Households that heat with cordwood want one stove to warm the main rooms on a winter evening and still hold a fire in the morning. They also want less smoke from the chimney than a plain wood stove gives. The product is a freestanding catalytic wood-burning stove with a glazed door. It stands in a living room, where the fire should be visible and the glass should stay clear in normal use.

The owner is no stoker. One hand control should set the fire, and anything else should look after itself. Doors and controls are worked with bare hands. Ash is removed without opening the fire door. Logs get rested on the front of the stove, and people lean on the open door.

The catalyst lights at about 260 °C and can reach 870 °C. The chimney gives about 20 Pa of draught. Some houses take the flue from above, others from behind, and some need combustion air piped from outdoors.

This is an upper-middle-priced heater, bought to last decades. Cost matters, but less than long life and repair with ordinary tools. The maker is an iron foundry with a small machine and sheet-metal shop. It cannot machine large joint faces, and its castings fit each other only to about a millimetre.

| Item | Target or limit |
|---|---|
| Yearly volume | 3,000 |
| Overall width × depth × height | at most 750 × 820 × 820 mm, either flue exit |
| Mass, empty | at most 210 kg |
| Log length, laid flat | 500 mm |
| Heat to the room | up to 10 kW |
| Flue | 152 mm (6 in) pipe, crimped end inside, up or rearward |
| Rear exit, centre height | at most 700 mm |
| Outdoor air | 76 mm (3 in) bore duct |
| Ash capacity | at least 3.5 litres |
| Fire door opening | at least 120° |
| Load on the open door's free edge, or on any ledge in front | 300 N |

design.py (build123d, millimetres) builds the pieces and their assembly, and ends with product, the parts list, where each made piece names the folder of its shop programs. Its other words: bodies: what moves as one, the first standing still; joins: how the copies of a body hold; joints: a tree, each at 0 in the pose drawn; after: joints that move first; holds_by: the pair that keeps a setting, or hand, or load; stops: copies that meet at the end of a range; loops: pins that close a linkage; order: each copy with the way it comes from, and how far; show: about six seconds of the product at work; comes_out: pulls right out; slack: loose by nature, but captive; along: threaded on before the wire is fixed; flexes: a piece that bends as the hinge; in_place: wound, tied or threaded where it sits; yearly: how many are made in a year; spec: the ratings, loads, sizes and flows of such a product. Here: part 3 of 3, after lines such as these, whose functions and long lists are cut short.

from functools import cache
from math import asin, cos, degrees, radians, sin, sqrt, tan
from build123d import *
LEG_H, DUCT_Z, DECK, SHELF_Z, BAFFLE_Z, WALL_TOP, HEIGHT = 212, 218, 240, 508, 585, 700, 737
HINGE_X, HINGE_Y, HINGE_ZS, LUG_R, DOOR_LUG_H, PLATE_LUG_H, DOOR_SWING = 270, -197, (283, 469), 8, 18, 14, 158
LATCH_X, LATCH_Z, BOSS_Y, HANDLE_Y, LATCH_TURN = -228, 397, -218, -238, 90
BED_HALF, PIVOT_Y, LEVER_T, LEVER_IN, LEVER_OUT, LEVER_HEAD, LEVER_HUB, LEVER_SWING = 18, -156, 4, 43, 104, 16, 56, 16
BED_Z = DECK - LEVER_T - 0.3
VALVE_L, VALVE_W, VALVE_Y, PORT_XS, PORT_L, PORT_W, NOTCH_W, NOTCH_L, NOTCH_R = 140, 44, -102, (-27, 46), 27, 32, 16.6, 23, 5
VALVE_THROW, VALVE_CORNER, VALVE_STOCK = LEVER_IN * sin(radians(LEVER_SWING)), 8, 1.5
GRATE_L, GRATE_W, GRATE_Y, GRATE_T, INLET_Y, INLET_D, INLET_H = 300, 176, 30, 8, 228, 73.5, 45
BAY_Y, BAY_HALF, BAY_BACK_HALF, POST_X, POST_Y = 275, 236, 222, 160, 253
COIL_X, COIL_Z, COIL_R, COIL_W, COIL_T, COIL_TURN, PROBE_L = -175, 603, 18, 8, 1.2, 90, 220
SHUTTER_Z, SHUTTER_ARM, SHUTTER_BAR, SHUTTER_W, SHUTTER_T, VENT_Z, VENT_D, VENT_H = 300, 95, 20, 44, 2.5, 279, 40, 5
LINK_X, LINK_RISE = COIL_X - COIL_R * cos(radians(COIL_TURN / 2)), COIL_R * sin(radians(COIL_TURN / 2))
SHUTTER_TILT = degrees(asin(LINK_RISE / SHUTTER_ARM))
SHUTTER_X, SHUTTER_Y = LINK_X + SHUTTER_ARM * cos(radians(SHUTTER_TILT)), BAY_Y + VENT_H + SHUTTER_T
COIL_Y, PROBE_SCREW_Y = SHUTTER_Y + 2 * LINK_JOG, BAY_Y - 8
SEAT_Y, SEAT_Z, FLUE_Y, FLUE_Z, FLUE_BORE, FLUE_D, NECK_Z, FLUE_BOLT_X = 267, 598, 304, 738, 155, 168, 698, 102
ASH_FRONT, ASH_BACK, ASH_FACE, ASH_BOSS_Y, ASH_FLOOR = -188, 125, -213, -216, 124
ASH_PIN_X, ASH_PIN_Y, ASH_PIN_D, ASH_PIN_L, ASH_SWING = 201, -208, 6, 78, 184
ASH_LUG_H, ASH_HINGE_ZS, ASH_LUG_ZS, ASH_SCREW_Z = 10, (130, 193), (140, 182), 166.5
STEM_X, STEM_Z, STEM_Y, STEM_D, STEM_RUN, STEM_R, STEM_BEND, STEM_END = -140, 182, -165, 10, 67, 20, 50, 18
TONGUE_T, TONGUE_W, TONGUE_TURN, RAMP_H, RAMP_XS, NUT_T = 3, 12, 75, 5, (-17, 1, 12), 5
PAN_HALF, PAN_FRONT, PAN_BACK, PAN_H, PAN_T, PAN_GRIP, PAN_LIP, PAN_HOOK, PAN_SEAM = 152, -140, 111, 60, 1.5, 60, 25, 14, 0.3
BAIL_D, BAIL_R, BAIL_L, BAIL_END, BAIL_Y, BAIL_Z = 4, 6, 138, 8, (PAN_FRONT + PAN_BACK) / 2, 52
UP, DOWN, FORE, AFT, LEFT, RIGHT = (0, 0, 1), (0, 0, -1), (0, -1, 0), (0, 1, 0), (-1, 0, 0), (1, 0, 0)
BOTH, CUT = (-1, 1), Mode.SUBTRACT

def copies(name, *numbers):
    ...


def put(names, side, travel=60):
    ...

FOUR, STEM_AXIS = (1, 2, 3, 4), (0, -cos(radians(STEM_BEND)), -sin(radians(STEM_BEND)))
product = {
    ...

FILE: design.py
    "bodies": {
        "frame": ["Bottom plate-1"],
        "door": ["Door-1", "Door rope-1", "Glass rope-1", "Pane-1", *copies("Clip", *FOUR), *copies("Clip tape", *FOUR), *copies("Clip screw", *FOUR), *copies("Hinge pin", 1, 2)],
        "handle": ["Door handle-1", "Knob-1", "Knob screw-1", "Handle screw-1", "Latch bolt-1", "Latch finger-1", "Handle washer-1", "Latch spring-1"],
        "lever": ["Air lever-1"],
        "valve": ["Air valve-1"],
        "shutter": ["Shutter-1"],
        "link": ["Shutter link-1"],
        "coil": ["Bimetal coil-1"],  # only the coil's outer end turns; its inner end stays with the probe
        "ash door": ["Ash door-1", "Ash rope-1"],
        "ash handle": ["Ash stem-1", "Ash grip-1", "Grip screw-1", "Stem pin-1", "Ash tongue-1", *copies("Tongue nut", 1, 2), "Handle washer-2", "Latch spring-2"],
        "pan": ["Ash pan-1"],
        "bail": ["Pan bail-1"],
    },

    "joins": [  # every bolted seam between castings is also bedded in furnace cement, in a channel or a 1 mm seam; it is neither drawn nor listed
        ["Baffle steps-1", "Baffle top-1", "weld"],  # TIG stitches along cheeks, back and front lap; the two rear corners are welded shut
        ["Latch finger-1", "Latch bolt-1", "press"], ["Stem pin-1", "Ash stem-1", "press"],  # grooved pins, driven into drilled holes
        ["Door rope-1", "Door-1", "glue"], ["Glass rope-1", "Door-1", "glue"], ["Ash rope-1", "Ash door-1", "glue"],
        ["Top rope-1", "Top plate-1", "glue"], ["Cover rope-1", "Top plate-1", "glue"], ["Collar rope-1", "Flue collar-1", "glue"],
        *[[f"Clip tape-{n}", f"Clip-{n}", "glue"] for n in FOUR],  # the adhesive only places the tape; once fired, the clip alone holds it
        ["Ash pin-1", "Ash hinge-1", "rests"], *[[f"Hinge pin-{n}", "Door-1", "rests"] for n in (1, 2)],  # they hang by their heads, free in both lugs
        ["Grate-1", "Bottom plate-1", "rests"],
        *[[brick, "Bottom plate-1", "rests"] for brick in [*copies("Firebrick", 1, 2, 3), "Narrow firebrick-1"]],
        *[[piece, f"Side plate-{n}", "rests"] for n in (1, 2) for piece in ("Baffle top-1", f"Corner blanket-{n}")],
        ["Baffle mat-1", "Baffle top-1", "rests"], ["Combustor-1", "Baffle mat-1", "rests"],
        *[[f"Side refractory-{n}", "Baffle mat-1", "rests"] for n in (1, 2)],
        *[["Top refractory-1", f"Side refractory-{n}", "rests"] for n in (1, 2)], ["Insulation strip-1", "Top refractory-1", "rests"],
    ],
    "joints": [
        {"name": "door", "type": "hinge", "on": "frame", "moves": "door", "at": [HINGE_X, HINGE_Y, HINGE_ZS[0]], "axis": UP, "range": [0, DOOR_SWING], "after": {"latch": LATCH_TURN}},
        {"name": "latch", "type": "hinge", "on": "door", "moves": "handle", "at": [LATCH_X, BOSS_Y, LATCH_Z], "axis": AFT, "range": [0, LATCH_TURN], "holds_by": ["Handle washer-1", "Door-1"]},
        {"name": "air", "type": "hinge", "on": "frame", "moves": "lever", "at": [0, PIVOT_Y, BED_Z], "axis": UP, "range": [-LEVER_SWING, LEVER_SWING], "holds_by": ["Wave washer-1", "Air lever-1"]},
        {"name": "valve", "type": "slide", "on": "frame", "moves": "valve", "at": [0, VALVE_Y, BED_Z], "axis": LEFT, "range": [-VALVE_THROW, VALVE_THROW]},
        {"name": "coil", "type": "hinge", "on": "frame", "moves": "coil", "at": [COIL_X, COIL_Y, COIL_Z], "axis": FORE, "range": [0, COIL_TURN], "holds_by": "load", "flexes": "Bimetal coil-1"},
        {"name": "shutter", "type": "hinge", "on": "frame", "moves": "shutter", "at": [SHUTTER_X, SHUTTER_Y, SHUTTER_Z], "axis": FORE, "range": [0, 2 * SHUTTER_TILT]},
        {"name": "link", "type": "hinge", "on": "shutter", "moves": "link", "at": [LINK_X, SHUTTER_Y, SHUTTER_Z + LINK_RISE], "axis": FORE},
        {"name": "ash door", "type": "hinge", "on": "frame", "moves": "ash door", "at": [ASH_PIN_X, ASH_PIN_Y, ASH_LUG_ZS[0]], "axis": UP, "range": [0, ASH_SWING], "after": {"ash latch": TONGUE_TURN}},
        {"name": "ash latch", "type": "hinge", "on": "ash door", "moves": "ash handle", "at": [STEM_X, ASH_FACE, STEM_Z], "axis": FORE, "range": [0, TONGUE_TURN], "holds_by": ["Handle washer-2", "Ash door-1"]},
        {"name": "pan", "type": "slide", "on": "frame", "moves": "pan", "at": [0, 0, ASH_FLOOR], "axis": FORE, "range": [0, PAN_BACK - ASH_FRONT], "comes_out": True,
         "after": {"ash latch": TONGUE_TURN, "ash door": 110}},
        {"name": "bail", "type": "hinge", "on": "pan", "moves": "bail", "at": [0, BAIL_Y, ASH_FLOOR + BAIL_Z], "axis": LEFT, "slack": True, "holds_by": "hand"},
    ],
    "loops": [{"between": ["valve", "lever"], "type": "slot", "at": [0, PIVOT_Y + LEVER_IN, BED_Z], "axis": UP, "along": AFT},
              {"between": ["link", "coil"], "at": [LINK_X, COIL_Y, COIL_Z + LINK_RISE], "axis": FORE}],
    "stops": [
        {"joint": "latch", "at": 0, "between": ["Latch finger-1", "Catch screw-1"]},
        {"joint": "latch", "at": LATCH_TURN, "between": ["Latch finger-1", "Door-1"]},
        {"joint": "door", "at": DOOR_SWING, "between": ["Door-1", "Bottom plate-1"]},
        {"joint": "ash door", "at": ASH_SWING, "between": ["Ash door-1", "Leg-2"]},
        {"joint": "door", "at": 0, "between": ["Door rope-1", "Front plate-1"]},
        *[{"joint": "air", "at": s * LEVER_SWING, "between": ["Air valve-1", "Bottom plate-1"]} for s in BOTH],
        *[{"joint": "coil", "at": turn, "between": ["Shutter-1", "Rear plate-1"]} for turn in (0, COIL_TURN)],
        *[{"joint": "ash latch", "at": turn, "between": ["Ash tongue-1", "Ash door-1"]} for turn in (0, TONGUE_TURN)],
        {"joint": "ash door", "at": 0, "between": ["Ash rope-1", "Ash housing-1"]},
        {"joint": "pan", "at": 0, "between": ["Ash pan-1", "Ash housing-1"]},
    ],
    "order": [
        put("Bottom plate-1", UP), put("Air valve-1", UP), put("Air lever-1", UP), put("Wave washer-1", UP), put("Lever bolt-1", UP),
        {"group": "rear", "steps": [
            put("Rear plate-1", UP), put("Shutter-1", AFT), put("Shutter washer-1", AFT), put("Lever bolt-2", AFT),
            put("Air riser-1", FORE, 120), put(copies("Riser bolt", 1, 2), AFT)]},
        put("@rear", UP), put(copies("Wall bolt", 5, 6), DOWN),
        *[{"put": [brick], "path": [[0, 0, 8], [0, -120, 0]]} for brick in [*copies("Firebrick", 1, 2, 3), "Narrow firebrick-1"]],
        put("Manifold-1", FORE, 150), put(copies("Manifold bolt", 1, 2), UP, 25),
        put("Inner front-1", UP),
        *[step for n, side, inward in ((1, RIGHT, LEFT), (2, LEFT, RIGHT)) for step in (
            {"group": f"side {n}", "steps": [put(f"Side plate-{n}", UP), put(f"Blanket-{n}", inward), put(f"Burn plate-{n}", inward), put(f"Burn plate bolt-{n}", inward)]},
            put(f"@side {n}", side, 80))],
        put(copies("Wall bolt", *FOUR), DOWN),
        *[{"put": copies("Rear bolt", *pair), "path": [[0, -22, 0], [inward * 100, 0, 0], [0, -130, 0], [0, 0, 480]]} for pair, inward in (((1, 2), 1), ((3, 4), -1))],
        {"group": "front", "steps": [put("Front plate-1", UP), put("Door catch-1", AFT), put(copies("Catch screw", 1, 2), AFT)]},
        put("@front", FORE), put(copies("Front washer", *FOUR), AFT, 20), put(copies("Front bolt", *FOUR), AFT, 45),
        put("Inspection cover-1", UP), put(copies("Cover bolt", 1, 2), UP), put("Grate-1", UP),
        put("Inner bottom-1", DOWN), put("Duct bolt-1", DOWN),
        {"group": "stem", "steps": [put("Ash stem-1", UP), put("Stem pin-1", RIGHT), put("Ash grip-1", STEM_AXIS), put("Grip screw-1", STEM_AXIS, 70), put("Handle washer-2", AFT)]},
        {"group": "ash door", "steps": [put("Ash door-1", UP), put("Ash rope-1", AFT), put("@stem", FORE), put("Latch spring-2", AFT), put("Tongue nut-1", AFT)]},
        {"group": "pan", "steps": [put("Ash pan-1", UP), put("Pan bail-1", UP)]},
        {"group": "housing", "steps": [
            put("Ash housing-1", UP), put("Ash hinge-1", FORE), put(copies("Leaf screw", 1, 2), FORE), put("Hinge screw-1", FORE), put("@ash door", FORE), put("Ash pin-1", UP, 90),
            put("Ash tongue-1", AFT), put("Tongue nut-2", AFT), put("@pan", UP, 100)]},
        put("@housing", DOWN), put(copies("Housing bolt", *FOUR), DOWN), put(copies("Leg", *FOUR), DOWN), put(copies("Leg bolt", *FOUR), DOWN),
        put("Heat shield-1", DOWN, 100), put(copies("Shield bolt", 1, 2), DOWN),
        put("Ash lip-1", FORE, 150), put(copies("Lip screw", 1, 2), DOWN),
        {"group": "door", "steps": [
            put("Door-1", UP), put("Door rope-1", AFT), put("Glass rope-1", AFT), put("Pane-1", AFT), put(copies("Clip tape", *FOUR), AFT),
            put(copies("Clip", *FOUR), AFT), put(copies("Clip screw", *FOUR), AFT)]},
        put("@door", FORE), put(copies("Hinge pin", 1, 2), UP, 45),
        {"group": "bolt", "steps": [put("Latch bolt-1", UP), put("Latch finger-1", LEFT)]},
        {"put": ["@bolt"], "path": [[0, 130, 0], [100, 0, 0], [0, 0, 330]]}, put("Handle washer-1", FORE), put("Latch spring-1", FORE),
        {"group": "crank", "steps": [put("Door handle-1", UP), put("Knob-1", FORE), put("Knob screw-1", FORE)]},
        put("@crank", FORE), put("Handle screw-1", RIGHT),
        {"group": "baffle", "steps": [put("Baffle top-1", UP), put("Baffle steps-1", DOWN, 90)]},
        put("@baffle", UP, 200), put("Baffle mat-1", UP, 130), put(copies("Side refractory", 1, 2), UP, 130), put(copies("Expansion gasket", 1, 2), UP, 130),
        put("Combustor-1", UP, 130), put("Top refractory-1", UP), put(copies("Corner blanket", 1, 2), UP, 200), put("Insulation strip-1", UP),
        put(["Coil probe-1", "Bimetal coil-1"], AFT, PROBE_L + 10), {"put": ["Shutter link-1"], "in_place": "threaded"}, put("Probe screw-1", UP),
        put("Coil guard-1", AFT), put(copies("Guard bolt", 1, 2), AFT), put("Port plug-1", RIGHT), put("Port plug-2", LEFT),
        {"group": "top", "steps": [
            put("Top plate-1", UP), put("Top rope-1", DOWN), put("Cover rope-1", UP), put("Oval cover-1", UP),
            put(copies("Clip", 5, 6), DOWN), put(copies("Clip screw", 5, 6), DOWN)]},
        put("@top", UP), put(copies("Top screw", 1, 2), RIGHT), put(copies("Top screw", 3, 4), LEFT),
        {"group": "collar", "steps": [put("Flue collar-1", UP), put("Collar rope-1", (0, -1, -1))]},
        put("@collar", AFT, 100), put(copies("Collar bolt", 1, 2), (0, 1, 1), 30),
    ],
    "show": [
        {"move": {"air": LEVER_SWING}, "seconds": 0.5},
        {"move": {"latch": LATCH_TURN, "ash latch": TONGUE_TURN}, "seconds": 0.6},
        {"move": {"door": 110, "ash door": 110}, "seconds": 1.2},
        {"move": {"pan": 200}, "seconds": 0.7},
        {"move": {"pan": 0}, "seconds": 0.6},
        {"move": {"door": 0, "ash door": 0}, "seconds": 1.2},
        {"move": {"latch": 0, "ash latch": 0}, "seconds": 0.6},
        {"move": {"air": -LEVER_SWING, "coil": COIL_TURN}, "seconds": 0.8},
    ],
    "spec": {
        "size": [715, None, HEIGHT],
        "work": [{"drive": "air", "by": "finger", "out": "valve", "travel": 2 * VALVE_THROW, "newtons": 5}],
        "loads": [{"on": "Top plate-1", "newtons": 300}, {"on": "Grate-1", "newtons": 200}, {"on": "Flue collar-1", "newtons": 150},  # kettle, logs, pipe
                  {"on": "Ash lip-1", "newtons": 300},  # logs set down on it
                  {"joint": "latch", "newtons": 150}, {"joint": "ash latch", "newtons": 150}, {"joint": "air", "newtons": 100}],  # a hand against the stops
        "hot": {"Combustor-1": 870, "Top plate-1": 316},
        "flows": [
            {"of": "air", "bar": 0.0002, "in": [0, INLET_Y, LEG_H - 40], "out": [0, FLUE_Y, FLUE_Z - 10], "open": {"air": LEVER_SWING}, "bore": 4},
            {"of": "air", "bar": 0.0002, "in": [0, BAY_Y - 3, VENT_Z], "out": [0, FLUE_Y, FLUE_Z - 10], "open": {"coil": COIL_TURN}, "bore": 3}],
    },
}
